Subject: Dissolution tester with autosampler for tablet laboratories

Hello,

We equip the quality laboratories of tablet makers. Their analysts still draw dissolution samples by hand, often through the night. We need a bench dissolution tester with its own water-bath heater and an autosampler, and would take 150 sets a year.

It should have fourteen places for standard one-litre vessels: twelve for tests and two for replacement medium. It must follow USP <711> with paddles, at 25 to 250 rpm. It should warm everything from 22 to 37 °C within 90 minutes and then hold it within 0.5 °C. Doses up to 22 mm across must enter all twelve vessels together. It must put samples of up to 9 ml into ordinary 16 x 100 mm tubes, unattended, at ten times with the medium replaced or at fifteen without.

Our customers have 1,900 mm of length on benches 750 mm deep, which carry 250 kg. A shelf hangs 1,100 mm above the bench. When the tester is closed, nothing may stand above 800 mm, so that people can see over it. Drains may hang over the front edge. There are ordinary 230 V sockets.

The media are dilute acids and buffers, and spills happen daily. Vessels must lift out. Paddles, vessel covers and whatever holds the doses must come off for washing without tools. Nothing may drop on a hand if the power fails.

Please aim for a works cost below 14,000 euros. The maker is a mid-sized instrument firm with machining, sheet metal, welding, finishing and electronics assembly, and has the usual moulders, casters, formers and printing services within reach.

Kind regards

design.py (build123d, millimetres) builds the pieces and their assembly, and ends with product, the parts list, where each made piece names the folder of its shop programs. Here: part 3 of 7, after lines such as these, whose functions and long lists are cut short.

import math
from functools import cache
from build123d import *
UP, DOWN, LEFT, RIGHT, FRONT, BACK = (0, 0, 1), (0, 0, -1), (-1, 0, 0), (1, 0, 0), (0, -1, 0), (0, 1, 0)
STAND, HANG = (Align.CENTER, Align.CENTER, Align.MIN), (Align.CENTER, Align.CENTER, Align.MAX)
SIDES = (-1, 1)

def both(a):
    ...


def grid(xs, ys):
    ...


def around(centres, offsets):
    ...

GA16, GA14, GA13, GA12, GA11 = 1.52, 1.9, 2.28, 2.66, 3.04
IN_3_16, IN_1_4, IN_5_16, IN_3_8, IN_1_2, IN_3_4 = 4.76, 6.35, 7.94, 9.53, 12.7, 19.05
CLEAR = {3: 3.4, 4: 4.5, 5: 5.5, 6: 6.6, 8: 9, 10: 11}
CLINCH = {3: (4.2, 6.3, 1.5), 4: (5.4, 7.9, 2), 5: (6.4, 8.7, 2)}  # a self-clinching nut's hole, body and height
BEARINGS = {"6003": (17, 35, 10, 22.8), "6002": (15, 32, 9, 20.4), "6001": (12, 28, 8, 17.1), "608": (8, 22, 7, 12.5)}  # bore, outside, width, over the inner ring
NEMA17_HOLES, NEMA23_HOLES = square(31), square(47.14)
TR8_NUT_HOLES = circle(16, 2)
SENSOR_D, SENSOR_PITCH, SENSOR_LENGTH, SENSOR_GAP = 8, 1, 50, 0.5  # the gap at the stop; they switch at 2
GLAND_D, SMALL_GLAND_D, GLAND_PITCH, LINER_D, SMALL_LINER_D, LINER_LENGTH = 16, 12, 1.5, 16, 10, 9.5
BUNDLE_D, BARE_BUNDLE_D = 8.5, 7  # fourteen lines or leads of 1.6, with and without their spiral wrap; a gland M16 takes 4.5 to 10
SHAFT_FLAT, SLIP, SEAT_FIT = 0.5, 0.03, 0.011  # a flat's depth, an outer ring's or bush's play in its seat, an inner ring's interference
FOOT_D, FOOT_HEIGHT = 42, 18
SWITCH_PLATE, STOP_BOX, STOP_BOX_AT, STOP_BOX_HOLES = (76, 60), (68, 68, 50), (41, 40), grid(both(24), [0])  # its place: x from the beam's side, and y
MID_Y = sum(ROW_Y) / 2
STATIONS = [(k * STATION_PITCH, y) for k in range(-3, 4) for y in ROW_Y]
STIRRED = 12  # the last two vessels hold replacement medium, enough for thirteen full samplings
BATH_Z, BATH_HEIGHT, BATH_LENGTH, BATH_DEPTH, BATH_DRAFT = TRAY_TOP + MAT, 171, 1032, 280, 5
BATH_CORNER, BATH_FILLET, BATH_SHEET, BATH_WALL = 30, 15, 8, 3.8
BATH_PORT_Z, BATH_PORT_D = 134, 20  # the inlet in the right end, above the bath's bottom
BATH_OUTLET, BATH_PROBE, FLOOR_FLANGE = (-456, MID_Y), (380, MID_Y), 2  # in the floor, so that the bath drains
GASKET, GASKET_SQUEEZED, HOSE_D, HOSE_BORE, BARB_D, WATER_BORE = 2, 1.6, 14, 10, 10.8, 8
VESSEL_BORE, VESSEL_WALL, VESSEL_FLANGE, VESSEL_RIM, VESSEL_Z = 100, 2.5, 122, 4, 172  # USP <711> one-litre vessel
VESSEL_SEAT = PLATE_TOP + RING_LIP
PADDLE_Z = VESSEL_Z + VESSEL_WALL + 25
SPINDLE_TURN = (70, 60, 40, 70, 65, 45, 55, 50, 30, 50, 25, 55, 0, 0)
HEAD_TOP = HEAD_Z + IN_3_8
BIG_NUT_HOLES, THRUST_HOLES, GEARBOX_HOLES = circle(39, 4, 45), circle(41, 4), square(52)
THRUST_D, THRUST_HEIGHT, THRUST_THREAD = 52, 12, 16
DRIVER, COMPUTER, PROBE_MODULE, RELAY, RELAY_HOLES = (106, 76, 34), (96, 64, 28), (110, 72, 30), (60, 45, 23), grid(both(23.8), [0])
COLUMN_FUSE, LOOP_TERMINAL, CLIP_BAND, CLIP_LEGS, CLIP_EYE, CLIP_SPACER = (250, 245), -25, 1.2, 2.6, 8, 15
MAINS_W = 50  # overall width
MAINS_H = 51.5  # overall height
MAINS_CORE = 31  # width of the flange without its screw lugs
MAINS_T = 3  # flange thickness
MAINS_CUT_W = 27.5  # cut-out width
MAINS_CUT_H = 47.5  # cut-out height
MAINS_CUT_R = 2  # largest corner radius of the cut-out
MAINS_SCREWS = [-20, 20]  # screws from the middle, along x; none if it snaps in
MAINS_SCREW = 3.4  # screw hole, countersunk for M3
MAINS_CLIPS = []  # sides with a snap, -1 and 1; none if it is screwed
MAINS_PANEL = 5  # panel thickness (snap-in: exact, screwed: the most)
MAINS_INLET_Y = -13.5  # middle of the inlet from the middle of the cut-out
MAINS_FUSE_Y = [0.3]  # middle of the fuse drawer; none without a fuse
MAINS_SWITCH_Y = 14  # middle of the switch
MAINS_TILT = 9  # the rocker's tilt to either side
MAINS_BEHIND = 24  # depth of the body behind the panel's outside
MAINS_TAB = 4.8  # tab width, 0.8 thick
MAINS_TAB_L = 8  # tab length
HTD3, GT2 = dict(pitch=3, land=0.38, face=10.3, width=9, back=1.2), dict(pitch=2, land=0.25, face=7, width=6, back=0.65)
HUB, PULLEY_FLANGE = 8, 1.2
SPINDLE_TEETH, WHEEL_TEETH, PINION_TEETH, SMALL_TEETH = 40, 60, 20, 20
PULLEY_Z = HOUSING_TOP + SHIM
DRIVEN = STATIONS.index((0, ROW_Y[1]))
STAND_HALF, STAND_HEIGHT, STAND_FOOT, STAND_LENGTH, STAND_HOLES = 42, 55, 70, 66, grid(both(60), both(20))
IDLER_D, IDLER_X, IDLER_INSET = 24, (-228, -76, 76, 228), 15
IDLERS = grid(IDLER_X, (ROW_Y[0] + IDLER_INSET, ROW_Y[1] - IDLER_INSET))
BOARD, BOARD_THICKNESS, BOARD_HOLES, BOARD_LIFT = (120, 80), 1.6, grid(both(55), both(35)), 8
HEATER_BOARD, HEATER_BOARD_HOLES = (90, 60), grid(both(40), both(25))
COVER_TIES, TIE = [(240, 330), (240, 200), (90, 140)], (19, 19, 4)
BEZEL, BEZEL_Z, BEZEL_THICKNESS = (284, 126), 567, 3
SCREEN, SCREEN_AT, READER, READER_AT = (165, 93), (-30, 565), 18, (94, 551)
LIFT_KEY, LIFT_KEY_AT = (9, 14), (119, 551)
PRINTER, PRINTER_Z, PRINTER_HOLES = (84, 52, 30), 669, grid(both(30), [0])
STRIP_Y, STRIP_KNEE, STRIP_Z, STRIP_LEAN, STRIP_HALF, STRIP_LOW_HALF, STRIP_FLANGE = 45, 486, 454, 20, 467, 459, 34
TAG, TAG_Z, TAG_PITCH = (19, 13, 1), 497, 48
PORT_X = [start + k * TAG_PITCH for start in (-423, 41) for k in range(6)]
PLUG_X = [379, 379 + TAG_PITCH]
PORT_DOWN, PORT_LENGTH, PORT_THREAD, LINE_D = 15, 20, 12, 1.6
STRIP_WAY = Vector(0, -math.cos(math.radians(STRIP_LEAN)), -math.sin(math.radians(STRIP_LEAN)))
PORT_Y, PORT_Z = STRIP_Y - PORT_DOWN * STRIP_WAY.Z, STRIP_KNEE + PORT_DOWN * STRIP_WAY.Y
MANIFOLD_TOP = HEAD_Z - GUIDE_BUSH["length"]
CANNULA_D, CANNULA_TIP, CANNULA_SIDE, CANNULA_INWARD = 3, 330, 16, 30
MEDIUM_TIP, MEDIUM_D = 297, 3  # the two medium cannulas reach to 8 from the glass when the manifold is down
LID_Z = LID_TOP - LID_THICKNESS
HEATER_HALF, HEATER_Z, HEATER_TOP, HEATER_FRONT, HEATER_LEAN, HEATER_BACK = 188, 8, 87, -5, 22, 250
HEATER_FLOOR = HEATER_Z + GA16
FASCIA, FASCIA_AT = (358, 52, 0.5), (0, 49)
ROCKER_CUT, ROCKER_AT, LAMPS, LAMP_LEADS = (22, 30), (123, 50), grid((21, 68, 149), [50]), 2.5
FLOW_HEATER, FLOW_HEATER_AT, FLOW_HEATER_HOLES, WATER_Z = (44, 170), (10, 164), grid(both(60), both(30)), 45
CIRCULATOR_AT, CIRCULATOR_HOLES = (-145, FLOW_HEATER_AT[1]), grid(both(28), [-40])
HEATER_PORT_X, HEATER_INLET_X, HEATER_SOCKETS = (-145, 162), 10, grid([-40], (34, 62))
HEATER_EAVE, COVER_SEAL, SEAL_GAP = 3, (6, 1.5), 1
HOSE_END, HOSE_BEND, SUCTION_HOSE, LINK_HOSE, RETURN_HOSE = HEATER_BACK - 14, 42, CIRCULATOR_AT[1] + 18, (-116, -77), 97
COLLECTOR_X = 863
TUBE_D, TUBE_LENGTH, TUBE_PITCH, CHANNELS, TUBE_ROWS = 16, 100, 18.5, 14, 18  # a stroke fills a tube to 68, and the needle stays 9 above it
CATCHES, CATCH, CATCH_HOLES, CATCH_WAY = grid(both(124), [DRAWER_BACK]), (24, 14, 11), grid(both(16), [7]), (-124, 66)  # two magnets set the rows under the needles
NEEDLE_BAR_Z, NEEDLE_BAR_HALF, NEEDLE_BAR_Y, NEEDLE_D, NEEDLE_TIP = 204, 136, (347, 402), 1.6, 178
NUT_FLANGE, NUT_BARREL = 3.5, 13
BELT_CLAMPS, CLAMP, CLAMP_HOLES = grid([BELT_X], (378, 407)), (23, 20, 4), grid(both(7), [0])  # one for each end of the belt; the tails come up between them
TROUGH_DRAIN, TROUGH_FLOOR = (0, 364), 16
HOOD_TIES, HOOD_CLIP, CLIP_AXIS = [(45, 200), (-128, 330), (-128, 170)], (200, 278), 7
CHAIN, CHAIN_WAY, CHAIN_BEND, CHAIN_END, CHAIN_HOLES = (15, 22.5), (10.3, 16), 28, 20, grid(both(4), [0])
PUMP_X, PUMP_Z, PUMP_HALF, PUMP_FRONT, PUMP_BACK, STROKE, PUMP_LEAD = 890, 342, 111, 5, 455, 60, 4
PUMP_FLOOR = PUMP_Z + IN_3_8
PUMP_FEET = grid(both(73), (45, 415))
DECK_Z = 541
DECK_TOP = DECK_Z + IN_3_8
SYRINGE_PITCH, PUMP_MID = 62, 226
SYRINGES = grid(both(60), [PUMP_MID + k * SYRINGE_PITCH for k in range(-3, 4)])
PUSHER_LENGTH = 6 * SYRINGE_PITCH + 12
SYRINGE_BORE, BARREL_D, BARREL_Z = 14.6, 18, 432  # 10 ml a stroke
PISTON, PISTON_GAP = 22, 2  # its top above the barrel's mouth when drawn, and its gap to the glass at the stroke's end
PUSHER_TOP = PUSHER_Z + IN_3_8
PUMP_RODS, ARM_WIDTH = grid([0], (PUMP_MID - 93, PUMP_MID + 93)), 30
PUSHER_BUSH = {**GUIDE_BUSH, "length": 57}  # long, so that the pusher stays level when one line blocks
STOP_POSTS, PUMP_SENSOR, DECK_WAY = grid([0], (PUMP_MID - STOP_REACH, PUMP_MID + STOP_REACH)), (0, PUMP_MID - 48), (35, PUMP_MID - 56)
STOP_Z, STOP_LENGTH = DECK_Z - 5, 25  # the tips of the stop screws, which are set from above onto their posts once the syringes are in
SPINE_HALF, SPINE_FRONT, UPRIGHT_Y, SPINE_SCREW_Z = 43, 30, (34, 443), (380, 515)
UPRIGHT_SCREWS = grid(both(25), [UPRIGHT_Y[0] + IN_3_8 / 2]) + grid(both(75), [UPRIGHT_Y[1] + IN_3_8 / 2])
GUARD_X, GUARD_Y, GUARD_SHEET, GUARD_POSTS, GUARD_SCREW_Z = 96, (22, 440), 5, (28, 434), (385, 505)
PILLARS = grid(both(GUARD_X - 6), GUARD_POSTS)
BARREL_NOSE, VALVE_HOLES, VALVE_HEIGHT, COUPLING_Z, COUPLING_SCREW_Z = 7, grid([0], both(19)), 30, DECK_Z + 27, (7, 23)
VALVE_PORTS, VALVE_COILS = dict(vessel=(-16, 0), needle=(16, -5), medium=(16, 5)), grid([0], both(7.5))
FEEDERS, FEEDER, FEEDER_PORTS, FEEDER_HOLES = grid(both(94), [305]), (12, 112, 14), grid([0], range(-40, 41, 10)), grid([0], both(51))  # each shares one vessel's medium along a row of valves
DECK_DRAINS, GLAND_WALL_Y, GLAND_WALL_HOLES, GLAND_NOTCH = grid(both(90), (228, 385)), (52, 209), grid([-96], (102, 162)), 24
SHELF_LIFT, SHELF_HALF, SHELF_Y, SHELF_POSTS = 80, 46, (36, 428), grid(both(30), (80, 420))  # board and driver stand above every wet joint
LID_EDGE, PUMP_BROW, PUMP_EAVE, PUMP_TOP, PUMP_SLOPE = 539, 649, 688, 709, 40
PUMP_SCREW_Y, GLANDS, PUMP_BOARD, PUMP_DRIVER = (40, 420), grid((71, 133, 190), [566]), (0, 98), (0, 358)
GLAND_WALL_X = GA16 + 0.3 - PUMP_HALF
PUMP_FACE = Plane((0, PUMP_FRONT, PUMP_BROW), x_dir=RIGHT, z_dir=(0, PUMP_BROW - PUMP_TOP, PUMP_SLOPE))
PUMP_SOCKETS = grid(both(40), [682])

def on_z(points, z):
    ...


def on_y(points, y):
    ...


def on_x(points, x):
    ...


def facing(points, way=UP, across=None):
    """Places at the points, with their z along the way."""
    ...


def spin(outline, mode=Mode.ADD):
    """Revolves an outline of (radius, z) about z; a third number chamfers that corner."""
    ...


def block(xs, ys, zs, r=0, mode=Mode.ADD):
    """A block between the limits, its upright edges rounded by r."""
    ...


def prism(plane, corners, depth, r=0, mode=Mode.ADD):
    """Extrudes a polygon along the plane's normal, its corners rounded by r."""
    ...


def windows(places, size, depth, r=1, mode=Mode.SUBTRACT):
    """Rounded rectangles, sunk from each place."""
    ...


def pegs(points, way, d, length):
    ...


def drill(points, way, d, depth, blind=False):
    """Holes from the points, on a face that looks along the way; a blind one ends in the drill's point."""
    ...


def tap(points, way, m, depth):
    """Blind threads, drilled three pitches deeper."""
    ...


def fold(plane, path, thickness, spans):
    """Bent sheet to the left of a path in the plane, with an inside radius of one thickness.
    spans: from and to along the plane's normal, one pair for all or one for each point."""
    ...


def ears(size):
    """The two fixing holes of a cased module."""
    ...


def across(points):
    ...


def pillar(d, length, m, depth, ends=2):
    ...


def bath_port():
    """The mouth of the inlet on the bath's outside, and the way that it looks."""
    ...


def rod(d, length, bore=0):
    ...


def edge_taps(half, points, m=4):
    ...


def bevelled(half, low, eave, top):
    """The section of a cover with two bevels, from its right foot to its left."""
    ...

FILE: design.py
# Syringe pump

def pump_plate(half, ys):
    block(both(half), ys, (0, IN_3_8), 2)
    drill(on_z(UPRIGHT_SCREWS + PUMP_RODS + PILLARS, 0), DOWN, CLEAR[5], IN_3_8)


def make_pump_base():
    with BuildPart() as base:
        pump_plate(PUMP_HALF + 3, (PUMP_FRONT, PUMP_BACK))
        drill(on_z(SYRINGES, 0), DOWN, 9, IN_3_8)  # ways for the key to the plungers' screws
        drill(on_z(PUMP_FEET, 0), DOWN, 6, IN_3_8)
        drill(on_z([PUMP_SENSOR], 0), DOWN, SENSOR_D, IN_3_8)
        drill(on_z([DECK_WAY], 0), DOWN, SMALL_LINER_D + 0.2, IN_3_8)
    return base.part


def make_pump_deck():
    with BuildPart() as deck:
        pump_plate(PUMP_HALF - GA16, (PUMP_FRONT + 2, PUMP_BACK - 2))
        edge_taps(PUMP_HALF - GA16, grid(PUMP_SCREW_Y, [IN_3_8 / 2]), 3)
        middle = [(0, PUMP_MID)]
        for points, d in ((SYRINGES, 21.6), (around(SYRINGES, VALVE_HOLES), 3), (middle, 24), (around(middle, THRUST_HOLES), 4), (around(middle, across(STAND_HOLES)), 5), ([DECK_WAY], SMALL_LINER_D + 0.2),
                          (SHELF_POSTS + GLAND_WALL_HOLES, 4), (around(FEEDERS, FEEDER_HOLES), 3), (DECK_DRAINS, CLEAR[8]), (STOP_POSTS, 6)):
            drill(on_z(points, 0), DOWN, d, IN_3_8)
    return deck.part


def make_pump_shelf():
    """It reaches round the motor"""
    with BuildPart() as shelf:
        block(both(SHELF_HALF), SHELF_Y, (0, IN_3_16), 4)
        windows(facing([(0, PUMP_MID + 2, IN_3_16)]), (62, 72), IN_3_16, 3)
        drill(on_z(SHELF_POSTS, 0), DOWN, CLEAR[4], IN_3_16)
        drill(on_z(STOP_POSTS, 0), DOWN, CLEAR[8], IN_3_16)  # the ways for the key to the stop screws
        drill(on_z(around([PUMP_BOARD], across(BOARD_HOLES)) + around([PUMP_DRIVER], across(ears(DRIVER))), 0), DOWN, 3, IN_3_16)
    return shelf.part


def make_shelf_post():
    return pillar(10, SHELF_LIFT, 4, 10)


def make_gland_wall():
    """It keeps the sample lines on the deck when the cover comes off"""
    with BuildPart() as wall:
        fold(Plane.XZ, [(GLAND_WALL_X, GLANDS[0][1] + 18), (GLAND_WALL_X, DECK_TOP), (GLAND_WALL_X + 21, DECK_TOP)], GA16, (-GLAND_WALL_Y[1], -GLAND_WALL_Y[0]))
        drill(on_x(GLANDS, GLAND_WALL_X), LEFT, GLAND_D + 0.3, GA16)
        drill(on_z(GLAND_WALL_HOLES, DECK_TOP), DOWN, CLEAR[4], GA16)
    return wall.part


def upright(half, y):
    height = DECK_Z - PUMP_FLOOR
    block(both(half), (y, y + IN_3_8), (0, height))
    for z, way in ((0, DOWN), (height, UP)):
        tap(on_z([p for p in UPRIGHT_SCREWS if y < p[1] < y + IN_3_8], z), way, 5, 13)


def make_front_upright():
    with BuildPart() as plate:
        upright(SPINE_HALF - GA16, UPRIGHT_Y[0])
        edge_taps(SPINE_HALF - GA16, grid([UPRIGHT_Y[0] + IN_3_8 / 2 + 1], [z - PUMP_FLOOR for z in SPINE_SCREW_Z]), 3)
    return plate.part


def make_rear_upright():
    with BuildPart() as plate:
        upright(PUMP_HALF - 3, UPRIGHT_Y[1])
        drill(on_y(grid(both(SPINE_HALF + 12), [z - PUMP_FLOOR for z in SPINE_SCREW_Z]), UPRIGHT_Y[1]), FRONT, 3, IN_3_8)
    return plate.part

def make_right_spine():
    """Half the cover round the screw, slotted for the pusher's arms."""
    with BuildPart() as spine:
        path = [(0.5, SPINE_FRONT), (SPINE_HALF, SPINE_FRONT), (SPINE_HALF, UPRIGHT_Y[1] - GA16), (SPINE_HALF + 18, UPRIGHT_Y[1] - GA16)]
        fold(Plane.XY, path, GA16, (PUMP_FLOOR + 0.5, DECK_Z - 0.5))
        for _, y in PUMP_RODS:
            block((SPINE_HALF - 3, SPINE_HALF + 1), (y - ARM_WIDTH / 2 - 3, y + ARM_WIDTH / 2 + 3), (PUMP_FLOOR, PUSHER_TOP + STROKE + 3), mode=Mode.SUBTRACT)
        block((SPINE_HALF - 3, SPINE_HALF + 1), [PUMP_MID + y for y in both(PUSHER_LENGTH / 2 + 0.5)], (PUMP_FLOOR, PUSHER_TOP + 1), mode=Mode.SUBTRACT)  # to pass over the pusher
        drill(on_x(grid([UPRIGHT_Y[0] + IN_3_8 / 2 + 1], SPINE_SCREW_Z), SPINE_HALF), RIGHT, CLEAR[3], GA16)
        drill(on_y(grid([SPINE_HALF + 12], SPINE_SCREW_Z), UPRIGHT_Y[1]), BACK, CLEAR[3], GA16)
    return spine.part


def make_left_spine():
    with BuildPart() as spine:
        add(mirror(make_right_spine(), Plane.YZ, mode=Mode.PRIVATE))
    return spine.part


def make_pusher():
    """Carries all fourteen plungers."""
    with BuildPart() as pusher:
        with BuildSketch() as outline:
            with Locations(*[(x, PUMP_MID) for x, _ in SYRINGES[:2]]):
                Rectangle(24, PUSHER_LENGTH)
            with Locations(*PUMP_RODS):
                Rectangle(2 * SYRINGES[1][0], ARM_WIDTH)
            with Locations((0, PUMP_MID)):
                Rectangle(56, PUMP_RODS[1][1] - PUMP_RODS[0][1] + 48)
            fillet(outline.vertices(), 3)
        extrude(amount=IN_3_8)
        middle = [(0, PUMP_MID)]
        for points, d in ((SYRINGES, CLEAR[4]), (PUMP_RODS, 14), (around(PUMP_RODS, PUSHER_BUSH["holes"]), 4), (middle, 18), (around(middle, BIG_NUT_HOLES) + STOP_POSTS, 5)):
            drill(on_z(points, 0), DOWN, d, IN_3_8)
    return pusher.part


def make_stop_post():
    return pillar(12, STOP_Z - STROKE - PUSHER_TOP, 5, 12, ends=1)


def make_guard():
    with BuildPart() as guard:
        block(both(GUARD_SHEET / 2), GUARD_Y, (PUMP_FLOOR + 1, LID_EDGE - 1))
        drill(on_x(grid(GUARD_POSTS, GUARD_SCREW_Z), GUARD_SHEET / 2), RIGHT, CLEAR[3], GUARD_SHEET)
    return guard.part


def make_front_guard():
    """Cemented to a guard's end, it shuts the gap beside the spine."""
    with BuildPart() as guard:
        block(both((GUARD_X + GUARD_SHEET - SPINE_HALF + 4) / 2), (GUARD_Y[0] - GUARD_SHEET, GUARD_Y[0]), (PUMP_FLOOR + 1, LID_EDGE - 1))
    return guard.part


def make_pillar():
    """Square bar; it carries a guard."""
    height = DECK_Z - PUMP_FLOOR
    with BuildPart() as part:
        Box(12, 12, height, align=STAND)
        tap([(0, 0, 0)], DOWN, 5, 13)
        tap([(0, 0, height)], UP, 5, 13)
        drill([(6, 0, z - PUMP_FLOOR) for z in GUARD_SCREW_Z], RIGHT, 3, 12)
    return part.part


def make_pump_cover():
    def front(z):
        return (GA16 - PUMP_BACK, -PUMP_FRONT - max(GA16, 1.9 + (z - PUMP_BROW) * PUMP_SLOPE / (PUMP_TOP - PUMP_BROW)))

    path = bevelled(PUMP_HALF, LID_EDGE, PUMP_EAVE, PUMP_TOP)
    path = [path[0], (PUMP_HALF, PUMP_BROW - 1), *path[1:5], (-PUMP_HALF, PUMP_BROW - 1), path[5]]
    with BuildPart() as cover:
        fold(Plane.XZ, path, GA16, [front(z) for _, z in path])
        for side in SIDES:
            drill(on_x(grid(PUMP_SCREW_Y, [DECK_Z + IN_3_8 / 2]), side * PUMP_HALF), (side, 0, 0), CLEAR[3], GA16)
        windows(facing([(-PUMP_HALF, y, LID_EDGE) for y, _ in GLANDS], LEFT), (GLAND_NOTCH, 2 * (GLANDS[0][1] - LID_EDGE) + GLAND_NOTCH), GA16, GLAND_NOTCH / 2 - 0.5)
    return cover.part


def make_pump_front():
    eave = PUMP_FRONT + (PUMP_EAVE - PUMP_BROW) * PUMP_SLOPE / (PUMP_TOP - PUMP_BROW)
    with BuildPart() as front:
        path = [(PUMP_FRONT + PUMP_SLOPE, PUMP_TOP), (eave, PUMP_EAVE), (PUMP_FRONT, PUMP_BROW), (PUMP_FRONT, LID_EDGE)]
        fold(Plane.YZ, path, GA16, [both(PUMP_HALF - PUMP_TOP + PUMP_EAVE)] + [both(PUMP_HALF)] * 3)
        windows([Location(PUMP_FACE) * Pos(0, 30)], (14, 5), GA16)
    return front.part


def make_pump_back():
    with BuildPart() as back:
        prism(Plane.XZ, bevelled(PUMP_HALF, LID_EDGE, PUMP_EAVE, PUMP_TOP), GA16, 2 * GA16)
        drill(on_y(PUMP_SOCKETS, 0), BACK, 12.3, GA16)
        windows(facing(on_y(grid(range(-60, 61, 12), [590]), 0), BACK), (4, 40), GA16, 1.9)
    return back.part



def bare_board(size, holes):
    with BuildPart() as board:
        block(both(size[0] / 2), both(size[1] / 2), (0, BOARD_THICKNESS))
        drill(on_z(holes, 0), DOWN, 3.2, BOARD_THICKNESS)
    return board.part


def make_controller_board():
    return bare_board(BOARD, BOARD_HOLES)


def make_heater_board():
    return bare_board(HEATER_BOARD, HEATER_BOARD_HOLES)


# Standard parts; each carries its designation as its label

KEY = {3: 2.5, 4: 3, 5: 4, 6: 5, 8: 6}
NUTS = {3: (5.5, 2.4), 4: (7, 3.2), 5: (8, 4.7), 6: (10, 5.2), 8: (13, 6.8), 10: (16, 8.4), 12: (18, 10.8)}  # across the flats, height
WASHERS = {4: (4.3, 9, 0.8), 6: (6.4, 12, 1.6), 12: (13, 24, 2.5)}


def standard(part, name):
    part.label = name
    return part


def key_socket(size, top, depth):
    with BuildSketch(Plane.XY.offset(top)) as socket:
        RegularPolygon(size / 2, 6, major_radius=False)
    extrude(socket.sketch, -depth, mode=Mode.SUBTRACT)


@cache
def cap_screw(m, length):
    head = {3: 5.5, 4: 7, 5: 8.5, 6: 10, 8: 13}[m] / 2
    with BuildPart() as screw:
        spin([(0, -length), (m / 2, -length), (m / 2, 0), (head, 0), (head, m, m / 10), (0, m)])
        key_socket(KEY[m], m, m / 2)
    return standard(screw.part, f"ISO4762 M{m}x{length}")


@cache
def button_screw(m, length):
    head, high = min(0.95 * m, 7), 0.55 * m
    with BuildPart() as screw:
        spin([(0, -length), (m / 2, -length), (m / 2, 0), (head, 0), (head, 0.15 * high), (0.8 * head, 0.6 * high), (0.42 * head, high), (0, high)])
        key_socket({3: 2, 4: 2.5, 5: 3, 6: 4, 8: 5}[m], high, high / 2)
    return standard(screw.part, f"ISO7380 M{m}x{length}")


@cache
def sunk_screw(m, length):
    with BuildPart() as screw:
        spin([(0, -length), (m / 2, -length), (m / 2, -0.62 * m), (1.12 * m, 0), (0, 0)])
        key_socket({3: 2, 4: 2.5}[m], 0, 0.37 * m)
    return standard(screw.part, f"ISO10642 M{m}x{length}")


@cache
def set_screw(m, length):
    with BuildPart() as screw:
        spin([(0, -length), (m / 2, -length, 0.45), (m / 2, 0), (0, 0)])
        key_socket(m / 2, 0, m / 2)
    return standard(screw.part, f"ISO4026 M{m}x{length}")


@cache
def tapping_screw(length):
    with BuildPart() as screw:
        spin([(0, -length), (0.3, -length), (1.45, 2.3 - length), (1.45, 0), (2.75, 0), (2.75, 2.4, 0.9), (0, 2.4)])
    return standard(screw.part, f"TAPPING 2.9x{length}")


@cache
def stud(m, length):
    with BuildPart() as part:
        Cylinder(m / 2, length, align=HANG)
    return standard(part.part, f"ROD M{m}x{length}")


@cache
def nut(m, thin=False, pitch=""):
    flats, high = NUTS[m]
    with BuildPart() as part:
        with BuildSketch():
            RegularPolygon(flats / 2, 6, major_radius=False)
            Circle(m / 2, mode=Mode.SUBTRACT)
        extrude(amount=m / 2 if thin else high)
    return standard(part.part, f"ISO403{5 if thin else 2} M{m}{pitch}")


@cache
def lock_nut(m):
    (flats, high), top = NUTS[m], {3: 4, 5: 6.2, 6: 7, 12: 14.4}[m]
    with BuildPart() as part:
        add(nut(m))
        spin([(m / 2, high), (0.47 * flats, high), (0.47 * flats, top, 0.07 * flats), (m / 2, top)])
    return standard(part.part, f"ISO10511 M{m}")


def washer(m):
    bore, d, thickness = WASHERS[m]
    return standard(rod(d, thickness, bore), f"ISO7089 M{m}")


def clinch_nut(m):
    shank, d, high = CLINCH[m]
    return standard(turned([(m / 2, -0.9), (shank / 2, -0.9), (shank / 2, 0), (d / 2, 0), (d / 2, high), (m / 2, high)]), f"CLINCH M{m}")


def dowel(d, length):
    return standard(turned([(0, 0), (d / 2, 0, 0.4), (d / 2, length, 0.4), (0, length)]), f"ISO2338 {d}x{length}")


def rubber_foot(d, height):
    return standard(turned([(0, -height), (0.42 * d, -height), (d / 2, 0), (0, 0)]), f"FOOT {d}x{height}")


def turned(outline):
    with BuildPart() as part:
        spin(outline)
    return part.part


def inner_ring(bearing):
    bore, _, width, ring = BEARINGS[bearing]
    return standard(rod(ring, width, bore), f"BEARING {bearing}")


def outer_ring(bearing):
    _, outside, width, ring = BEARINGS[bearing]
    return standard(turned([(ring / 2 + 0.3, 0), (outside / 2, 0, 0.3), (outside / 2, width, 0.3), (ring / 2 + 0.3, width)]), f"BEARING {bearing}")


def gland(m):
    """Its thread hangs below z = 0; a hexagon, and a domed nut that closes the seal."""
    bore, flats, cap, top = {12: (7, 15, 16.7, 22), 16: (10, 19, 21.2, 25)}[m]
    with BuildPart() as part:
        spin([(0, -8), (m / 2, -8), (m / 2, 5.5), (cap / 2, 5.5), (cap / 2, top - 5), (m / 2 - 0.4, top), (0, top)])
        with BuildSketch():
            RegularPolygon(flats / 2, 6, major_radius=False)
        extrude(amount=3.5)
        Hole(bore / 2)
    return standard(part.part, f"GLAND M{m}")


def lamp():
    with BuildPart() as led:
        spin([(0, 0), (2.9, 0), (2.9, 1), (2.5, 1), (2.5, 8.6, 1.5), (0, 8.6)])
        with Locations(*grid(both(LAMP_LEADS / 2), [0])):
            Box(0.5, 0.5, 4, align=HANG)
    return standard(led.part, "LED 5")


# Bought units

def make_foot_base():
    with BuildPart() as base:
        Cylinder(FOOT_D / 2, FOOT_HEIGHT, align=STAND)
        fillet(base.edges().filter_by(GeomType.CIRCLE), 6)
        drill([(0, 0, FOOT_HEIGHT)], UP, 10, 8)
    return base.part


def make_foot_stud():
    return turned([(0, FOOT_HEIGHT - 8), (5, FOOT_HEIGHT - 8), (5, FOOT_HEIGHT), (8, FOOT_HEIGHT), (8, FOOT_HEIGHT + 5, 1), (5, FOOT_HEIGHT + 5), (5, 55, 0.5), (0, 55)])


def make_vessel():
    inner, outer, top = VESSEL_BORE / 2, VESSEL_BORE / 2 + VESSEL_WALL, VESSEL_SEAT - VESSEL_Z
    with BuildPart() as vessel:
        with BuildSketch(Plane.XZ):
            with BuildLine():
                CenterArc((0, outer), outer, -90, 90)
                Polyline((outer, outer), (outer, top), (VESSEL_FLANGE / 2, top), (VESSEL_FLANGE / 2, top + VESSEL_RIM), (inner, top + VESSEL_RIM), (inner, outer))
                CenterArc((0, outer), inner, -90, 90)
                Line((0, 0), (0, VESSEL_WALL))
            make_face()
        revolve(axis=Axis.Z)
    return vessel.part


def make_test_tube():
    with BuildPart() as tube:
        with BuildSketch(Plane.XZ):
            with BuildLine():
                for r in (TUBE_D / 2, TUBE_D / 2 - 1):
                    CenterArc((0, TUBE_D / 2), r, -90, 90)
                    Line((r, TUBE_D / 2), (r, TUBE_LENGTH))
                Line((TUBE_D / 2 - 1, TUBE_LENGTH), (TUBE_D / 2, TUBE_LENGTH))
                Line((0, 0), (0, 1))
            make_face()
        revolve(axis=Axis.Z)
    return tube.part


def make_bulkhead():
    """Its flange bears on z = 0; a barb inside, and outside a union nut that clamps the hose."""
    return turned([(WATER_BORE / 2, -26), (BARB_D / 2, -26, 0.6), (BARB_D / 2, -14), (BATH_PORT_D / 2, -14), (BATH_PORT_D / 2, 0), (15, 0), (15, 6, 1), (8, 6), (8, 16), (9.5, 16),
                   (9.5, 33, 1), (HOSE_D / 2 + 0.1, 33), (HOSE_D / 2 + 0.1, 22), (WATER_BORE / 2, 22)])


def floor_flange(r):
    """The thread and low flange of a fitting in the bath's floor, from below up to the radius r; the flange bears on z = 0."""
    return [(BATH_PORT_D / 2, -14), (BATH_PORT_D / 2, 0), (15, 0), (15, FLOOR_FLANGE, 1), (r, FLOOR_FLANGE)]


def make_bath_outlet():
    return turned([(WATER_BORE / 2, -22), (HOSE_D / 2 + 0.1, -22), (HOSE_D / 2 + 0.1, -33), (9.5, -33, 1), (9.5, -16), (8, -16), (8, -14), *floor_flange(WATER_BORE / 2)])


def make_bath_probe():
    return turned([(0, -22), (4, -22, 1), (4, -14), *floor_flange(2), (2, 40, 1), (0, 40)])


def make_return_hose():
    with BuildPart() as hose:
        with BuildLine():
            FilletPolyline((RETURN_HOSE, FLOW_HEATER_AT[1]), (HEATER_PORT_X[1], FLOW_HEATER_AT[1]), (HEATER_PORT_X[1], HOSE_END), radius=HOSE_BEND)
        with BuildSketch(Plane.YZ.offset(RETURN_HOSE)):
            with Locations((FLOW_HEATER_AT[1], 0)):
                Circle(HOSE_D / 2)
                Circle(HOSE_BORE / 2, mode=Mode.SUBTRACT)
        sweep()
    return hose.part


def make_hose_clip():
    """Drawn as crimped, 0.2 into the hose."""
    with BuildPart() as clip:
        Cylinder(HOSE_D / 2 + 0.4, 7)
        block(both(3), (0, HOSE_D / 2 + 3), both(3.5))
        Hole(HOSE_D / 2 - 0.2)
    return clip.part


def make_bulkhead_nut():
    with BuildPart() as part:
        with BuildSketch():
            RegularPolygon(12, 6, major_radius=False)
            Circle(BATH_PORT_D / 2, mode=Mode.SUBTRACT)
        extrude(amount=-6)
    return part.part


def make_gland_nut():
    with BuildPart() as part:
        with BuildSketch():
            RegularPolygon(11, 6, major_radius=False)
            Circle(GLAND_D / 2, mode=Mode.SUBTRACT)
        extrude(amount=5)
    return part.part


def make_thumb_screw():
    return turned([(0, -12), (2, -12, 0.4), (2, 0), (4, 0), (4, 6), (8, 6, 0.4), (8, 9.5, 0.4), (0, 9.5)])


def p_clip(d):
    """Its lower leg lies on z = 0, the cable runs along y, and the eye is toward +x."""
    r, bend, eye = (d + CLIP_BAND) / 2, 1 + CLIP_BAND / 2, d / 2 + CLIP_EYE
    axis, leg, end = r + CLIP_BAND / 2, CLIP_LEGS - CLIP_BAND / 2, eye + 5
    fall = math.degrees(math.asin((axis - leg - bend) / (r + bend)))
    knee = (r + bend) * math.cos(math.radians(fall))
    with BuildPart() as clip:
        with BuildLine(Plane.XZ) as path:
            Line((end, CLIP_BAND / 2), (0, CLIP_BAND / 2))
            CenterArc((0, axis), r, -90, -270 - fall)
            CenterArc((knee, leg + bend), bend, 180 - fall, 90 + fall)
            Line((knee, leg), (end, leg))
        with BuildSketch(Plane((end, 0, CLIP_BAND / 2), x_dir=BACK, z_dir=LEFT)):
            Rectangle(10, CLIP_BAND)
        sweep(path=path.line)
        drill([(eye, 0, 0)], DOWN, 4.4, 3 * CLIP_BAND)
    return clip.part


def make_fuse_holder():
    """Its flange bears on z = 0; the cap comes off outside, and the two tabs are inside."""
    with BuildPart() as holder:
        spin([(0, -26), (5, -26), (5, -10), (6, -10), (6, 0), (7.5, 0), (7.5, 3), (6, 3), (6, 11, 1), (0, 11)])
        block(both(6), both(0.5), (9.5, 11), mode=Mode.SUBTRACT)
        block(both(1.4), both(0.25), (-30, -26))
        block((-5.7, -4.5), both(1.4), (-23, -17))
    return holder.part


def make_belt_clamp():
    """Its grooves take the belt's teeth."""
    width, length, thickness = CLAMP
    with BuildPart() as clamp:
        block(both(width / 2), both(length / 2), (0, thickness))
        with GridLocations(0, GT2["pitch"], 1, length // GT2["pitch"]):
            Box(width, 1.2, 0.8, align=STAND, mode=Mode.SUBTRACT)
        drill(on_z(CLAMP_HOLES, 0), DOWN, CLEAR[3], thickness)
    return clamp.part


def make_chain_end():
    """A channel along y, screwed by its web at +x; a tie goes through the slots in its cheeks."""
    with BuildPart() as end:
        with BuildSketch(Plane.XZ):
            RectangleRounded(*CHAIN, 1.6)
        extrude(amount=CHAIN_END / 2, both=True)
        block((-CHAIN[0], CHAIN_WAY[0] / 2), both(CHAIN_END), both(CHAIN_WAY[1] / 2), mode=Mode.SUBTRACT)
        block(both(2), both(1.5), both(CHAIN[1]), mode=Mode.SUBTRACT)
        drill(on_x(CHAIN_HOLES, CHAIN[0] / 2), RIGHT, CLEAR[3], CHAIN[0] / 2)
    return end.part


def make_chain_bend():
    """The links that lie in the bend, drawn as one; the straight runs are drawn with the cables"""
    with BuildPart() as bend:
        with BuildSketch(Plane.XZ):
            with Locations((CHAIN_BEND, 0)):
                RectangleRounded(*CHAIN, 1.6)
                Rectangle(*CHAIN_WAY, mode=Mode.SUBTRACT)
        revolve(axis=Axis.Z, revolution_arc=180)
    return bend.part


def make_hose_tee():
    with BuildPart() as tee:
        spin([(0, -14), (12, -14, 2), (12, 14, 2), (0, 14)])
        pegs([(0, 0, 0)], FRONT, 18, 24)
        drill([(0, 0, 14)], UP, 15, 28)
        drill([(0, -24, 0)], FRONT, 14, 24)
    return tee.part


def make_hose_coupling():
    return turned([(7.4, 0), (11, 0), (11, 10), (9, 28), (7.4, 28)])


def flanged_bush(shaft, d, length, flange, thick, holes, m):
    """Its flange stands on z = 0, its body rises from it."""
    with BuildPart() as bush:
        spin([(shaft / 2 + 0.02, 0), (flange / 2, 0), (flange / 2, thick), (d / 2, thick), (d / 2, length, 0.5), (shaft / 2 + 0.02, length)])
        drill(on_z(holes, 0), DOWN, CLEAR[m], thick)
    return bush.part


def ground_rod(d, length, m):
    return pillar(d, length, m, 3 * m)


def stepper(side, length, holes, pilot, encoder=0):
    """Its face lies on z = 0, the body below."""
    with BuildPart() as motor:
        with BuildSketch() as outline:
            Rectangle(side, side)
            chamfer(outline.vertices(), 4)
        extrude(amount=-length)
        Cylinder(pilot / 2, 2 if holes is NEMA17_HOLES else 1.6, align=STAND)
        if holes is NEMA17_HOLES:
            drill(on_z(holes, 0), UP, 3, 4.5)
        else:
            drill(on_z(holes, 0), UP, 5.2, 5)
            drill(on_z(holes, -5), UP, 9.8, length)
        if encoder:
            pegs([(0, 0, -length)], DOWN, 40, encoder)
        block(both(8), (-side / 2 - 5, 0), (-length + 2, -length + 10))  # the lead's socket
        drill([(0, 0, 2)], UP, 8.1 if holes is NEMA23_HOLES else 5.1, 20.4)
    return motor.part


def motor_shaft(d, length):
    with BuildPart() as shaft:
        spin([(0, -18), (d / 2, -18), (d / 2, length, 0.5), (0, length)])
        block((d / 2 - SHAFT_FLAT, d), both(d), (2.5, length + 1), mode=Mode.SUBTRACT)
    return shaft.part


def motor_screw(length):
    """The rotor of a stepper whose shaft is a screw Tr8 x 2."""
    return turned([(0, -18), (2.5, -18), (2.5, 2.3), (4, 2.3), (4, length, 0.5), (0, length)])


def make_tr8_nut():
    """Its flange stands on z = 0, its barrel hangs below."""
    with BuildPart() as part:
        spin([(4.05, -NUT_BARREL), (5.1, -NUT_BARREL), (5.1, 0), (11, 0), (11, NUT_FLANGE), (4.05, NUT_FLANGE)])
        drill(on_z(TR8_NUT_HOLES, 0), DOWN, 3.5, NUT_FLANGE)
    return part.part


def make_idle_screw():
    """Tr8 x 2 with a head that hangs on its bearing at z = 0."""
    return turned([(0, LID_Z + 1 - HEAD_TOP - 7), (4, LID_Z + 1 - HEAD_TOP - 7, 0.5), (4, 0), (6, 0), (6, 4, 0.5), (0, 4)])


def drive_screw(d, length, end):
    """Hangs from its bearing, whose upper face is z = 0: a seat of 12, a thread M12 and a drive end of 10 with a flat."""
    neck = [(d / 2, -14), (8, -14)] if d > 16 else []
    with BuildPart() as screw:
        spin([(0, -length), (d / 2, -length, 1), *neck, (8, -8), (6, -8), (6, THRUST_THREAD), (5, THRUST_THREAD), (5, end, 0.5), (0, end)])
        block((5 - SHAFT_FLAT, 6), both(6), (THRUST_THREAD + 1, end), mode=Mode.SUBTRACT)
    return screw.part


def make_lift_motor_output():
    with BuildPart() as sleeve:
        spin([(5, 0), (9, 0), (9, 41), (5, 41)])
        block((5 - SHAFT_FLAT, 6), both(4), (0, 41))
    return sleeve.part


def big_nut(bore, barrel):
    """Its flange stands on z = 0; the barrel runs from barrel[0] to barrel[1]."""
    with BuildPart() as part:
        Cylinder(24.5, 10, align=STAND)
        pegs([(0, 0, barrel[0])], UP, 28, barrel[1] - barrel[0])
        Hole(bore / 2 + 0.05)
        drill(on_z(BIG_NUT_HOLES, 0), DOWN, CLEAR[5], 10)
    return part.part


def make_lift_motor():
    with BuildPart() as motor:
        block(both(32), both(32), (0, 42), 5)
        pegs([(32, 10, 21)], RIGHT, 40, 96)
        pegs([(128, 10, 21)], RIGHT, 32, 14)
        drill([(0, 0, 0)], DOWN, 18.1, 39.5)
        drill(on_z(GEARBOX_HOLES, 0), DOWN, 4, 10)
    return motor.part


def pitch_radius(belt, teeth):
    return teeth * belt["pitch"] / 2 / math.pi


def belt_level(belt):
    """From a pulley's hub end to the middle of its belt."""
    return HUB + PULLEY_FLANGE + belt["face"] / 2


def pulley_hub(bore):
    return bore / 2 + 4.5


def pulley(belt, teeth, bore):
    """Its hub's end lies on z = 0; one set screw along x."""
    r, depth = pitch_radius(belt, teeth) - belt["land"], 0.4 * belt["pitch"]
    ring = [(radius * math.cos(a), radius * math.sin(a)) for k in range(teeth) for share, radius in ((0, r), (0.35, r), (0.68, r - depth)) for a in [2 * math.pi * (k + share) / teeth]]
    with BuildPart() as wheel:
        Cylinder(pulley_hub(bore), HUB, align=STAND)
        pegs([(0, 0, HUB), (0, 0, HUB + PULLEY_FLANGE + belt["face"])], UP, 2 * r + 4, PULLEY_FLANGE)
        prism(Plane.XY.offset(HUB + PULLEY_FLANGE), ring, belt["face"])
        Hole(bore / 2)
        drill([(pulley_hub(bore) + 0.5, 0, HUB / 2)], RIGHT, 4, pulley_hub(bore))
    return wheel.part


def hub_screw(bore, flat=SHAFT_FLAT):
    """The place of a pulley's set screw M4 x 5, its tip on the shaft's flat."""
    return facing([(bore / 2 - flat + 5, 0, HUB / 2)], RIGHT)[0]


def timing_belt(belt, wheels):
    """Drawn by its back, anticlockwise round wheels (x, y, radius)."""
    def loop(out):
        rims = [(Vector(x, y), r + out) for x, y, r in wheels]
        runs = []
        for (a, ra), (b, rb) in zip(rims, rims[1:] + rims[:1]):
            turn = math.atan2((b - a).Y, (b - a).X) - math.asin((rb - ra) / (b - a).length) - math.pi / 2
            runs.append((a + Vector(math.cos(turn), math.sin(turn)) * ra, b + Vector(math.cos(turn), math.sin(turn)) * rb))
        edges = []
        for (a, b), (c, _) in zip(runs, runs[1:] + runs[:1]):
            edges += [Edge.make_line(a, b), Edge.make_tangent_arc(b, b - a, c)]
        return Wire(edges)

    with BuildPart() as part:
        extrude(Face(loop(belt["back"]), [loop(0)]), belt["width"] / 2, both=True)
    return part.part


def rim(belt, teeth):
    return pitch_radius(belt, teeth) - belt["land"]


def make_spindle_belt():
    """Each middle pulley has an idler beside it, so that the belt wraps it."""
    r, idler, rows = rim(HTD3, SPINDLE_TEETH), -IDLER_D / 2 - HTD3["back"], []
    for front in (True, False):
        row = [(x, y, r) for x, y in STATIONS if (y < MID_Y) == front] + [(x, y, idler) for x, y in IDLERS if (y < MID_Y) == front]
        rows += sorted(row, reverse=not front)
    return timing_belt(HTD3, rows)


def make_idler_stud():
    middle = PULLEY_Z + belt_level(HTD3) - HEAD_TOP
    return turned([(0, -20), (3, -20), (3, 0), (8, 0), (8, middle - 6), (4, middle - 6), (4, middle + 6), (6, middle + 6), (6, middle + 9, 0.5), (0, middle + 9)])


def small_idler_stud(reach, thread):
    return turned([(0, -thread), (2.5, -thread), (2.5, 0), (5, 0), (5, reach - 4.8), (2.5, reach - 4.8), (2.5, reach + 4.8), (4, reach + 4.8), (4, reach + 7), (0, reach + 7)])


def make_small_idler():
    r = rim(GT2, SMALL_TEETH)
    return turned([(2.55, -4.7), (r + 2, -4.7), (r + 2, -3.5), (r, -3.5), (r, 3.5), (r + 2, 3.5), (r + 2, 4.7), (2.55, 4.7)])


def make_coupling():
    with BuildPart() as coupling:
        spin([(5, 0), (12.5, 0, 0.5), (12.5, 30, 0.5), (4, 30), (4, 15), (5, 15)])
        drill([(12.5, 0, z) for z in COUPLING_SCREW_Z], RIGHT, 4, 12.5)
    return coupling.part


def make_hose_barb():
    return turned([(2.5, -22), (5, -22), (5, -6), (7.5, -6), (7.5, 0), (4, 0), (4, TROUGH_FLOOR), (2.5, TROUGH_FLOOR)])


def make_sensor():
    """Its sensing face lies on z = 0 and looks down."""
    return turned([(0, 0), (SENSOR_D / 2, 0), (SENSOR_D / 2, SENSOR_LENGTH - 6), (3, SENSOR_LENGTH - 6), (3, SENSOR_LENGTH), (0, SENSOR_LENGTH)])


def module(size):
    """A cased electronic unit with two ears and a terminal strip along its front."""
    length, width, height = size
    with BuildPart() as case:
        block(both(length / 2), both(width / 2), (0, height), 2)
        block(both(length / 2 + 11), both(10), (0, 2), 2)
        block(both(length / 2 - 5), (-width / 2, 10 - width / 2), (height / 2, height), mode=Mode.SUBTRACT)
        drill(on_z(ears(size), 0), DOWN, CLEAR[3], 2)
    return case.part


def power_supply(size, holes, m, depth):
    """Its terminals are at the +x end."""
    length, width, height = size
    with BuildPart() as case:
        block(both(length / 2), both(width / 2), (0, height))
        block((length / 2 - 14, length / 2), both(width / 2), (height / 2, height), mode=Mode.SUBTRACT)
        drill(on_z(holes, 0), DOWN, m, depth)
    return case.part


def make_relay():
    """Mains terminals at -x, control terminals at +x."""
    length, width, height = RELAY
    with BuildPart() as relay:
        block(both(length / 2), both(width / 2), (0, height), 2)
        for side in SIDES:
            block((side * (length / 2 - 12), side * length), both(width), (14, height), mode=Mode.SUBTRACT)
            block((side * (length / 2 - 12), side * length), both(5), (3, height), mode=Mode.SUBTRACT)
        drill(on_z(RELAY_HOLES, 0), DOWN, CLEAR[4], 3)
    return relay.part


def make_mains_inlet():
    floor = MAINS_T - 16.5  # the pins stand on it
    with BuildPart() as inlet:
        with BuildSketch():
            RectangleRounded(MAINS_CORE, MAINS_H, 2)
            for x in MAINS_SCREWS:
                with Locations((x, 0)):
                    Circle(MAINS_W / 2 - abs(x))
            make_hull()
        extrude(amount=MAINS_T)
        with BuildSketch():
            RectangleRounded(MAINS_CUT_W - 0.4, MAINS_CUT_H - 0.4, MAINS_CUT_R + 0.3)
        extrude(amount=-MAINS_BEHIND)
        with BuildSketch(Plane.XY.offset(MAINS_T)):
            with Locations((0, MAINS_INLET_Y)):
                Polygon((-12.3, -8.3), (12.3, -8.3), (12.3, 3.3), (7.3, 8.3), (-7.3, 8.3), (-12.3, 3.3), align=None)
        extrude(amount=-16.5, mode=Mode.SUBTRACT)
        with Locations((-7, MAINS_INLET_Y - 2, floor - 0.5), (7, MAINS_INLET_Y - 2, floor - 0.5), (0, MAINS_INLET_Y + 2, floor - 0.5)):
            Box(2, 4, 15.5, align=(Align.CENTER, Align.CENTER, Align.MIN))
        with Locations((-7, MAINS_INLET_Y - 2, -MAINS_BEHIND), (7, MAINS_INLET_Y - 2, -MAINS_BEHIND), (0, MAINS_INLET_Y + 2, -MAINS_BEHIND), *[(x, MAINS_SWITCH_Y + y, -MAINS_BEHIND) for x in (-4, 4) for y in (-3.5, 3.5)]):
            Box(0.8, MAINS_TAB, 2 * MAINS_TAB_L)
        with Locations((0, MAINS_SWITCH_Y, MAINS_T)):
            Box(19.2, 13, 18, mode=Mode.SUBTRACT)  # the rocker's well
        for x in MAINS_SCREWS:
            with Locations((x, 0, MAINS_T)):
                CounterSinkHole(MAINS_SCREW / 2, 3.2)
        for side in MAINS_CLIPS:  # snaps that spring out behind the panel
            with BuildSketch(Plane.XZ):
                Polygon((side * (MAINS_CUT_W / 2 - 0.5), -MAINS_PANEL - 0.1), (side * (MAINS_CUT_W / 2 + 1), -MAINS_PANEL - 0.1), (side * (MAINS_CUT_W / 2 - 0.5), -MAINS_PANEL - 7), align=None)
            extrude(amount=4, both=True)
        for y in MAINS_FUSE_Y:
            with BuildSketch(Plane.XY.offset(MAINS_T)):
                with Locations((0, y)):
                    Rectangle(24, 8)
                    Rectangle(23, 7, mode=Mode.SUBTRACT)
                with Locations((0, y - 3)):
                    Rectangle(7, 2)  # notch to pull the drawer out
            extrude(amount=-1.5, mode=Mode.SUBTRACT)
    return inlet.part


def make_mains_rocker():
    with BuildPart() as rocker:
        with BuildSketch(Plane.XZ):
            Polygon((-8.8, 3.2), (0, 1.8), (8.8, 3.2), (8.2, -3), (-8.2, -3), align=None)
        extrude(amount=6.3, both=True)
    return rocker.part.moved(Location((0, MAINS_SWITCH_Y, MAINS_T - 1), (0, -MAINS_TILT, 0)))


def make_stop_switch():
    """Its back lies on z = 0."""
    width, height, depth = STOP_BOX
    with BuildPart() as switch:
        block(both(width / 2), both(height / 2), (0, depth), 5)
        drill(on_z(STOP_BOX_HOLES, 0), DOWN, 4, 8)
    return switch.part


def make_stop_button():
    face = STOP_BOX[2]
    return turned([(0, face), (11, face), (11, face + 12), (20, face + 12), (20, face + 26, 4), (0, face + 26)])


def make_earth_tag():
    with BuildPart() as tag:
        Cylinder(4, 0.8, align=STAND)
        block((0, 16), both(2), (0, 0.8))
        Hole(2.15)
    return tag.part


def make_inlet_boot():
    """Pushed over the inlet's body from behind, it covers the tabs."""
    stretch, wall = 0.75, 2
    x, y, depth = MAINS_CUT_W / 2 - 0.2 - stretch, MAINS_CUT_H / 2 - 0.2 - stretch, MAINS_BEHIND + MAINS_TAB_L + 3
    with BuildPart() as boot:
        block(both(x + wall), both(y + wall), (-depth - wall, -GA16 - 0.5), MAINS_CUT_R + wall)
        block(both(x), both(y), (-depth, 0), MAINS_CUT_R, Mode.SUBTRACT)
        drill(on_z(grid([0], (MAINS_SWITCH_Y, MAINS_INLET_Y + 2)), -depth), UP, 4.5, wall)
    return boot.part


def grommet(sheet):
    return turned([(4, -sheet - 1.5), (9.5, -sheet - 1.5, 1), (9.5, -sheet), (8, -sheet), (8, 0), (9.5, 0), (9.5, 1.5, 1), (4, 1.5)])


def make_cover_seal():
    with BuildPart() as seal:
        block(both(HEATER_HALF - 2 * GA16), both(COVER_SEAL[0] / 2), (0, COVER_SEAL[1]))
    return seal.part


def make_catch():
    """Its pole faces lie on y = 0."""
    width, depth, height = CATCH
    with BuildPart() as catch:
        block(both(width / 2), (0, depth), (0, height), 1)
        block(both(CATCH_HOLES[1][0] + 4), (1, depth - 1), (0, 2), 3)
        drill(on_z(CATCH_HOLES, 0), DOWN, CLEAR[3], 2)
    return catch.part


def make_sleeve_clip():
    with BuildPart() as clip:
        block(both(9), both(14), (0, 1.5), 2)
        with BuildSketch(Plane.XZ):
            with Locations((0, CLIP_AXIS)):
                Circle(BUNDLE_D / 2 + 1.7)
                Circle(BUNDLE_D / 2 + 0.1, mode=Mode.SUBTRACT)
                Rectangle(6, CLIP_AXIS, align=(Align.CENTER, Align.MIN), mode=Mode.SUBTRACT)
        extrude(amount=12, both=True)
    return clip.part


def liner(d, wall):
    """A flanged bush that keeps cables off a plate's edges."""
    r = d / 2
    return turned([(r - wall, -LINER_LENGTH, 0.5), (r, -LINER_LENGTH), (r, 0), (1.2 * r, 0), (1.2 * r, 1.5), (r - wall, 1.5, 0.5)])


def make_tie_mount():
    with BuildPart() as mount:
        block(both(TIE[0] / 2), both(TIE[1] / 2), (0, 1.2), 2)
        block(both(5), both(5), (0, TIE[2]), 1)
        block(both(5), both(2), (1.2, 2.7), mode=Mode.SUBTRACT)
    return mount.part


def make_link_socket():
    return turned([(0, -10), (6, -10), (6, 0), (7.5, 0), (7.5, 6), (5, 6), (5, 1), (0, 1)])


def union(line):
    """Its thread hangs below z = 0; the cannula butts in it from below, the line from above."""
    bore = [(line / 2, 3), (CANNULA_D / 2, 3)] if line < CANNULA_D else []
    return turned([(CANNULA_D / 2, -6), (3, -6), (3, 0), (4.8, 0), (4.8, 9, 1), (line / 2, 9), *bore])


def make_line_grip():
    return turned([(1, -PORT_THREAD), (3, -PORT_THREAD), (3, 0), (4.8, 0), (4.8, 9, 1), (1, 9)])


def make_probe():
    tip = CANNULA_TIP - MANIFOLD_TOP
    return turned([(0, tip), (1.5, tip, 0.5), (1.5, -6), (3, -6), (3, 0), (4.5, 0), (4.5, 9, 1), (0, 9)])

def make_filter():
    return turned([(0, -4), (3, -4, 0.5), (3, 8), (CANNULA_D / 2 - 0.04, 8), (CANNULA_D / 2 - 0.04, 0), (0, 0)])


def make_needle_holder():
    """Screws into the bar from below, and is slim enough to dip into a tube; the sample line butts on the needle in it."""
    return turned([(NEEDLE_D / 2, -18), (3, -18, 1.5), (3, -2.5), (4.5, -2.5), (4.5, 0), (3, 0), (3, 10), (2.4, 10), (2.4, IN_1_2 + 4), (NEEDLE_D / 2, IN_1_2 + 4)])


def make_display():
    with BuildPart() as display:
        block(both(SCREEN[0] / 2), both(SCREEN[1] / 2), (0, BEZEL_THICKNESS - 0.3), 1)
        block(both(SCREEN[0] / 2 + 5), both(SCREEN[1] / 2 + 5), (-8, 0), 1)
    return display.part


def make_reader():
    with BuildPart() as reader:
        block(both(READER / 2), both(READER / 2), (0, BEZEL_THICKNESS - 1), 2)
        block(both(READER / 2 + 4), both(READER / 2 + 4), (-8, 0), 1)
    return reader.part


def make_lift_key_frame():
    x, y = LIFT_KEY[0] / 2, LIFT_KEY[1] / 2
    with BuildPart() as frame:
        block(both(x + 1), both(y + 1), (0, 1.5), 1)
        block(both(x - 0.1), both(y - 0.1), (-12, 0), 0.6)
        block(both(x + 0.5), both(2.5), (-BEZEL_THICKNESS - 3, -BEZEL_THICKNESS - 0.05))  # the catches
        block(both(x - 1.3), both(y - 1.3), (-2, 1.5), mode=Mode.SUBTRACT)
    return frame.part


def make_lift_key():
    x, y = LIFT_KEY[0] / 2 - 1.3, LIFT_KEY[1] / 2 - 1.3
    with BuildPart() as key:
        prism(Plane.YZ.offset(-x), [(-y, -2), (y, -2), (y, 3.5), (0, 2.5), (-y, 3.5)], 2 * x)
    return key.part


def make_printer():
    with BuildPart() as printer:
        block(both(PRINTER[0] / 2), both(PRINTER[1] / 2), (0, PRINTER[2]))
        fillet(printer.edges().filter_by(Axis.Y).group_by(Axis.Z)[-1], 10)
        block(both(20), (-PRINTER[1] / 2 + 4, 10), (PRINTER[2], PRINTER[2] + 6), 4)
        block(both(30), (-PRINTER[1] / 2, 6 - PRINTER[1] / 2), (16, 19), mode=Mode.SUBTRACT)  # the paper's slot
        drill(on_z(PRINTER_HOLES, 0), DOWN, 3, 8)
    return printer.part


def make_printer_lid():
    with BuildPart() as lid:
        block(both(PRINTER[0] / 2 - 4), both(PRINTER[1] / 2), (PRINTER[2] - 3, PRINTER[2] + 11), 1)
        block(both(PRINTER[0] / 2 - 12), (-PRINTER[1] / 2, PRINTER[1] / 2 - 2), (PRINTER[2], PRINTER[2] + 9), mode=Mode.SUBTRACT)
        add(make_printer(), mode=Mode.SUBTRACT)
    return lid.part


def keypad(size, keys):
    with BuildPart() as pad:
        block(both(size[0] / 2), both(size[1] / 2), (0, 0.8), 6)
        windows(facing(on_z(keys, 1.6)), (16, 11), 0.8, 2, Mode.ADD)
    return pad.part


def make_rocker_frame():
    with BuildPart() as frame:
        block(both(14), both(17.5), (0, 3), 1.5)
        block(both(ROCKER_CUT[0] / 2 - 0.15), both(ROCKER_CUT[1] / 2 - 0.15), (-20, 0), 1)
        block(both(ROCKER_CUT[0] / 2 + 0.5), both(4), (-5, -GA16 - FASCIA[2] - 0.05))  # the catches
        block(both(8), both(11), (-2, 3), mode=Mode.SUBTRACT)
    return frame.part


def make_rocker():
    with BuildPart() as rocker:
        prism(Plane.YZ.offset(-8), [(-11, -2), (11, -2), (11, 3.5), (0, 4), (-11, 7)], 16)
    return rocker.part


def make_flow_heater():
    d, length = FLOW_HEATER
    axis = WATER_Z - HEATER_FLOOR
    with BuildPart() as heater:
        pegs([(-length / 2, 0, axis)], RIGHT, d, length)
        pegs([(-length / 2 - 20, 0, axis)], RIGHT, BARB_D, length + 40)
        for x in both(FLOW_HEATER_HOLES[1][0]):
            block((x - 8, x + 8), both(36), (0, 2))
            block((x - 8, x + 8), both(12), (0, axis))
        pegs([(0, 0, axis)], UP, 16, d / 2 + 8)  # the cut-out
        drill([(length / 2 + 20, 0, axis)], RIGHT, WATER_BORE, length + 40)
        drill(on_z(FLOW_HEATER_HOLES, 0), DOWN, CLEAR[3], 2)
    return heater.part


def make_circulator():
    axis = WATER_Z - HEATER_FLOOR
    with BuildPart() as pump:
        pegs([(0, -70, axis)], BACK, 44, 56)
        pegs([(0, -14, axis)], BACK, 54, 28)
        pegs([(0, 0, axis)], BACK, BARB_D, 34)
        pegs([(0, 0, axis)], RIGHT, BARB_D, 42)
        block(both(34), (-55, -25), (0, 2))
        block(both(12), (-55, -25), (0, axis))
        drill([(0, 34, axis)], BACK, WATER_BORE, 38)
        drill([(42, 0, axis)], RIGHT, WATER_BORE, 42)
        drill(on_z(CIRCULATOR_HOLES, 0), DOWN, CLEAR[3], 2)
    return pump.part


def make_drain_fitting():
    with BuildPart() as fitting:
        spin([(0, -20), (10, -20, 3), (10, 0), (3, 0), (3, 7), (0, 7)])
        pegs([(0, -20, -12)], BACK, 10, 40)
        drill([(0, 20, -12)], BACK, 7, 40)
    return fitting.part


def make_barrel():
    """Its nose screws into the valve and seals on the port's flat floor."""
    seat, top = DECK_TOP - BARREL_Z - 0.5, DECK_TOP - BARREL_Z + BARREL_NOSE
    end = PISTON + STROKE + PISTON_GAP
    return turned([(SYRINGE_BORE / 2, 0), (BARREL_D / 2, 0), (BARREL_D / 2, seat), (3, seat), (3, top), (0.8, top), (0.8, end), (SYRINGE_BORE / 2, end)])


def make_barrel_ring():
    return turned([(3.7, -4), (10.5, -4, 1), (10.5, 12, 1), (BARREL_D / 2, 12), (BARREL_D / 2, 0), (3.7, 0)])


def make_plunger():
    top = BARREL_Z + PISTON - PUSHER_TOP
    with BuildPart() as plunger:
        spin([(0, 0), (3.5, 0), (3.5, top - 12), (SYRINGE_BORE / 2 - 0.03, top - 12), (SYRINGE_BORE / 2 - 0.03, top), (0, top)])
        drill([(0, 0, 0)], DOWN, 4, 10)
    return plunger.part


def make_valve():
    """At rest the syringe is open to its vessel; one coil turns it to the needle, the other to the medium."""
    with BuildPart() as valve:
        block(both(13), both(23), (0, 10), 4)
        block(both(13), both(15), (0, 22), 4)
        pegs(on_z(VALVE_COILS, 22), UP, 14, 30)
        block(both(19.5), both(8.5), (12, 20), 2)
        pegs(on_z(VALVE_PORTS.values(), 20), UP, 5.5, VALVE_HEIGHT - 20)
        drill(on_z(VALVE_HOLES, 0), DOWN, CLEAR[3], 10)
        drill([(0, 0, 0)], DOWN, 6, BARREL_NOSE)
        drill([(0, 0, 0)], DOWN, 1.6, 18)
        drill(on_z(VALVE_PORTS.values(), VALVE_HEIGHT), UP, 2, 16)
        for x, y in VALVE_PORTS.values():
            drill([(x, y, 16)], (x, y, 0), 1.2, math.hypot(x, y))
    return valve.part


def make_feeder():
    """The first of its nine ports takes the medium's line."""
    width, length, height = FEEDER
    with BuildPart() as feeder:
        block(both(width / 2), both(length / 2), (0, height), 2)
        pegs(on_z(FEEDER_PORTS, height), UP, 7, VALVE_HEIGHT - height)
        drill(on_z(FEEDER_PORTS[:1], VALVE_HEIGHT), UP, MEDIUM_D + 0.2, VALVE_HEIGHT - 5)
        drill(on_z(FEEDER_PORTS[1:], VALVE_HEIGHT), UP, 2, VALVE_HEIGHT - 5)
        drill([(*FEEDER_PORTS[0], 7)], FRONT, 2.5, FEEDER_PORTS[-1][1] - FEEDER_PORTS[0][1])
        drill(on_z(FEEDER_HOLES, 0), DOWN, CLEAR[3], height)
    return feeder.part


# Putting it together

PLACES, BODIES, STANDARD = {}, {}, {}


def copies(name, body, shape, places):
    """The copies of a piece; {} in the body's name stands for the copy's number."""
    PLACES[name] = places
    for k in range(1, len(places) + 1):
        BODIES.setdefault(body[k - 1] if isinstance(body, list) else body.format(k), []).append(f"{name}-{k}")
    if shape.label:
        STANDARD[name] = {"bought": shape.label}
    return [place * shape for place in places]


def at(x=0, y=0, z=0):
    return [Pos(x, y, z)]


def level(points, z, way=UP):
    return facing(on_z(points, z), way)


def both_sides(points, half):
    return [place for side in SIDES for place in facing(on_x(points, side * half), (side, 0, 0))]


def pump(places):
    return [Pos(PUMP_X) * place for place in places]


def collector(places):
    return [Pos(COLLECTOR_X) * place for place in places]


def within(places, others):
    return [place * other for place in places for other in others]


if __name__ == "__main__":
    spindles = [f"spindle {k + 1}" for k in range(len(STATIONS))]
    driven = spindles[DRIVEN]
    shafts = [f"paddle {k + 1}" for k in range(STIRRED)]
    covers = [f"cover {k + 1}" for k in range(len(STATIONS))]
    turned_stations = [Pos(x, y) * Rot(0, 0, turn + (180 if y < MID_Y else 0)) for (x, y), turn in zip(STATIONS, SPINDLE_TURN)]
    paddles = within(turned_stations[:STIRRED], at(z=PADDLE_Z))
    spindle_pulleys = within(turned_stations, [Pos(0, 0, PULLEY_Z) * Rot(0, 0, 90)])
    mouth, mouth_way = bath_port()
    bath_inlet = facing([Vector(0, MID_Y, BATH_Z) + mouth + mouth_way * GASKET_SQUEEZED], mouth_way)
    bath_outlet, bath_probe = (level([p], BATH_Z + BATH_WALL + GASKET_SQUEEZED) for p in (BATH_OUTLET, BATH_PROBE))
    bath_ports = bath_inlet + bath_outlet + bath_probe
    heater_ports = facing(on_y(grid(HEATER_PORT_X, [WATER_Z]), HEATER_BACK), BACK)
    strip_ports, strip_plugs = (facing([(x, PORT_Y, PORT_Z) for x in xs], STRIP_WAY) for xs in (PORT_X, PLUG_X))
    tags = facing(on_y(grid(PORT_X + PLUG_X, [TAG_Z]), STRIP_Y), FRONT)
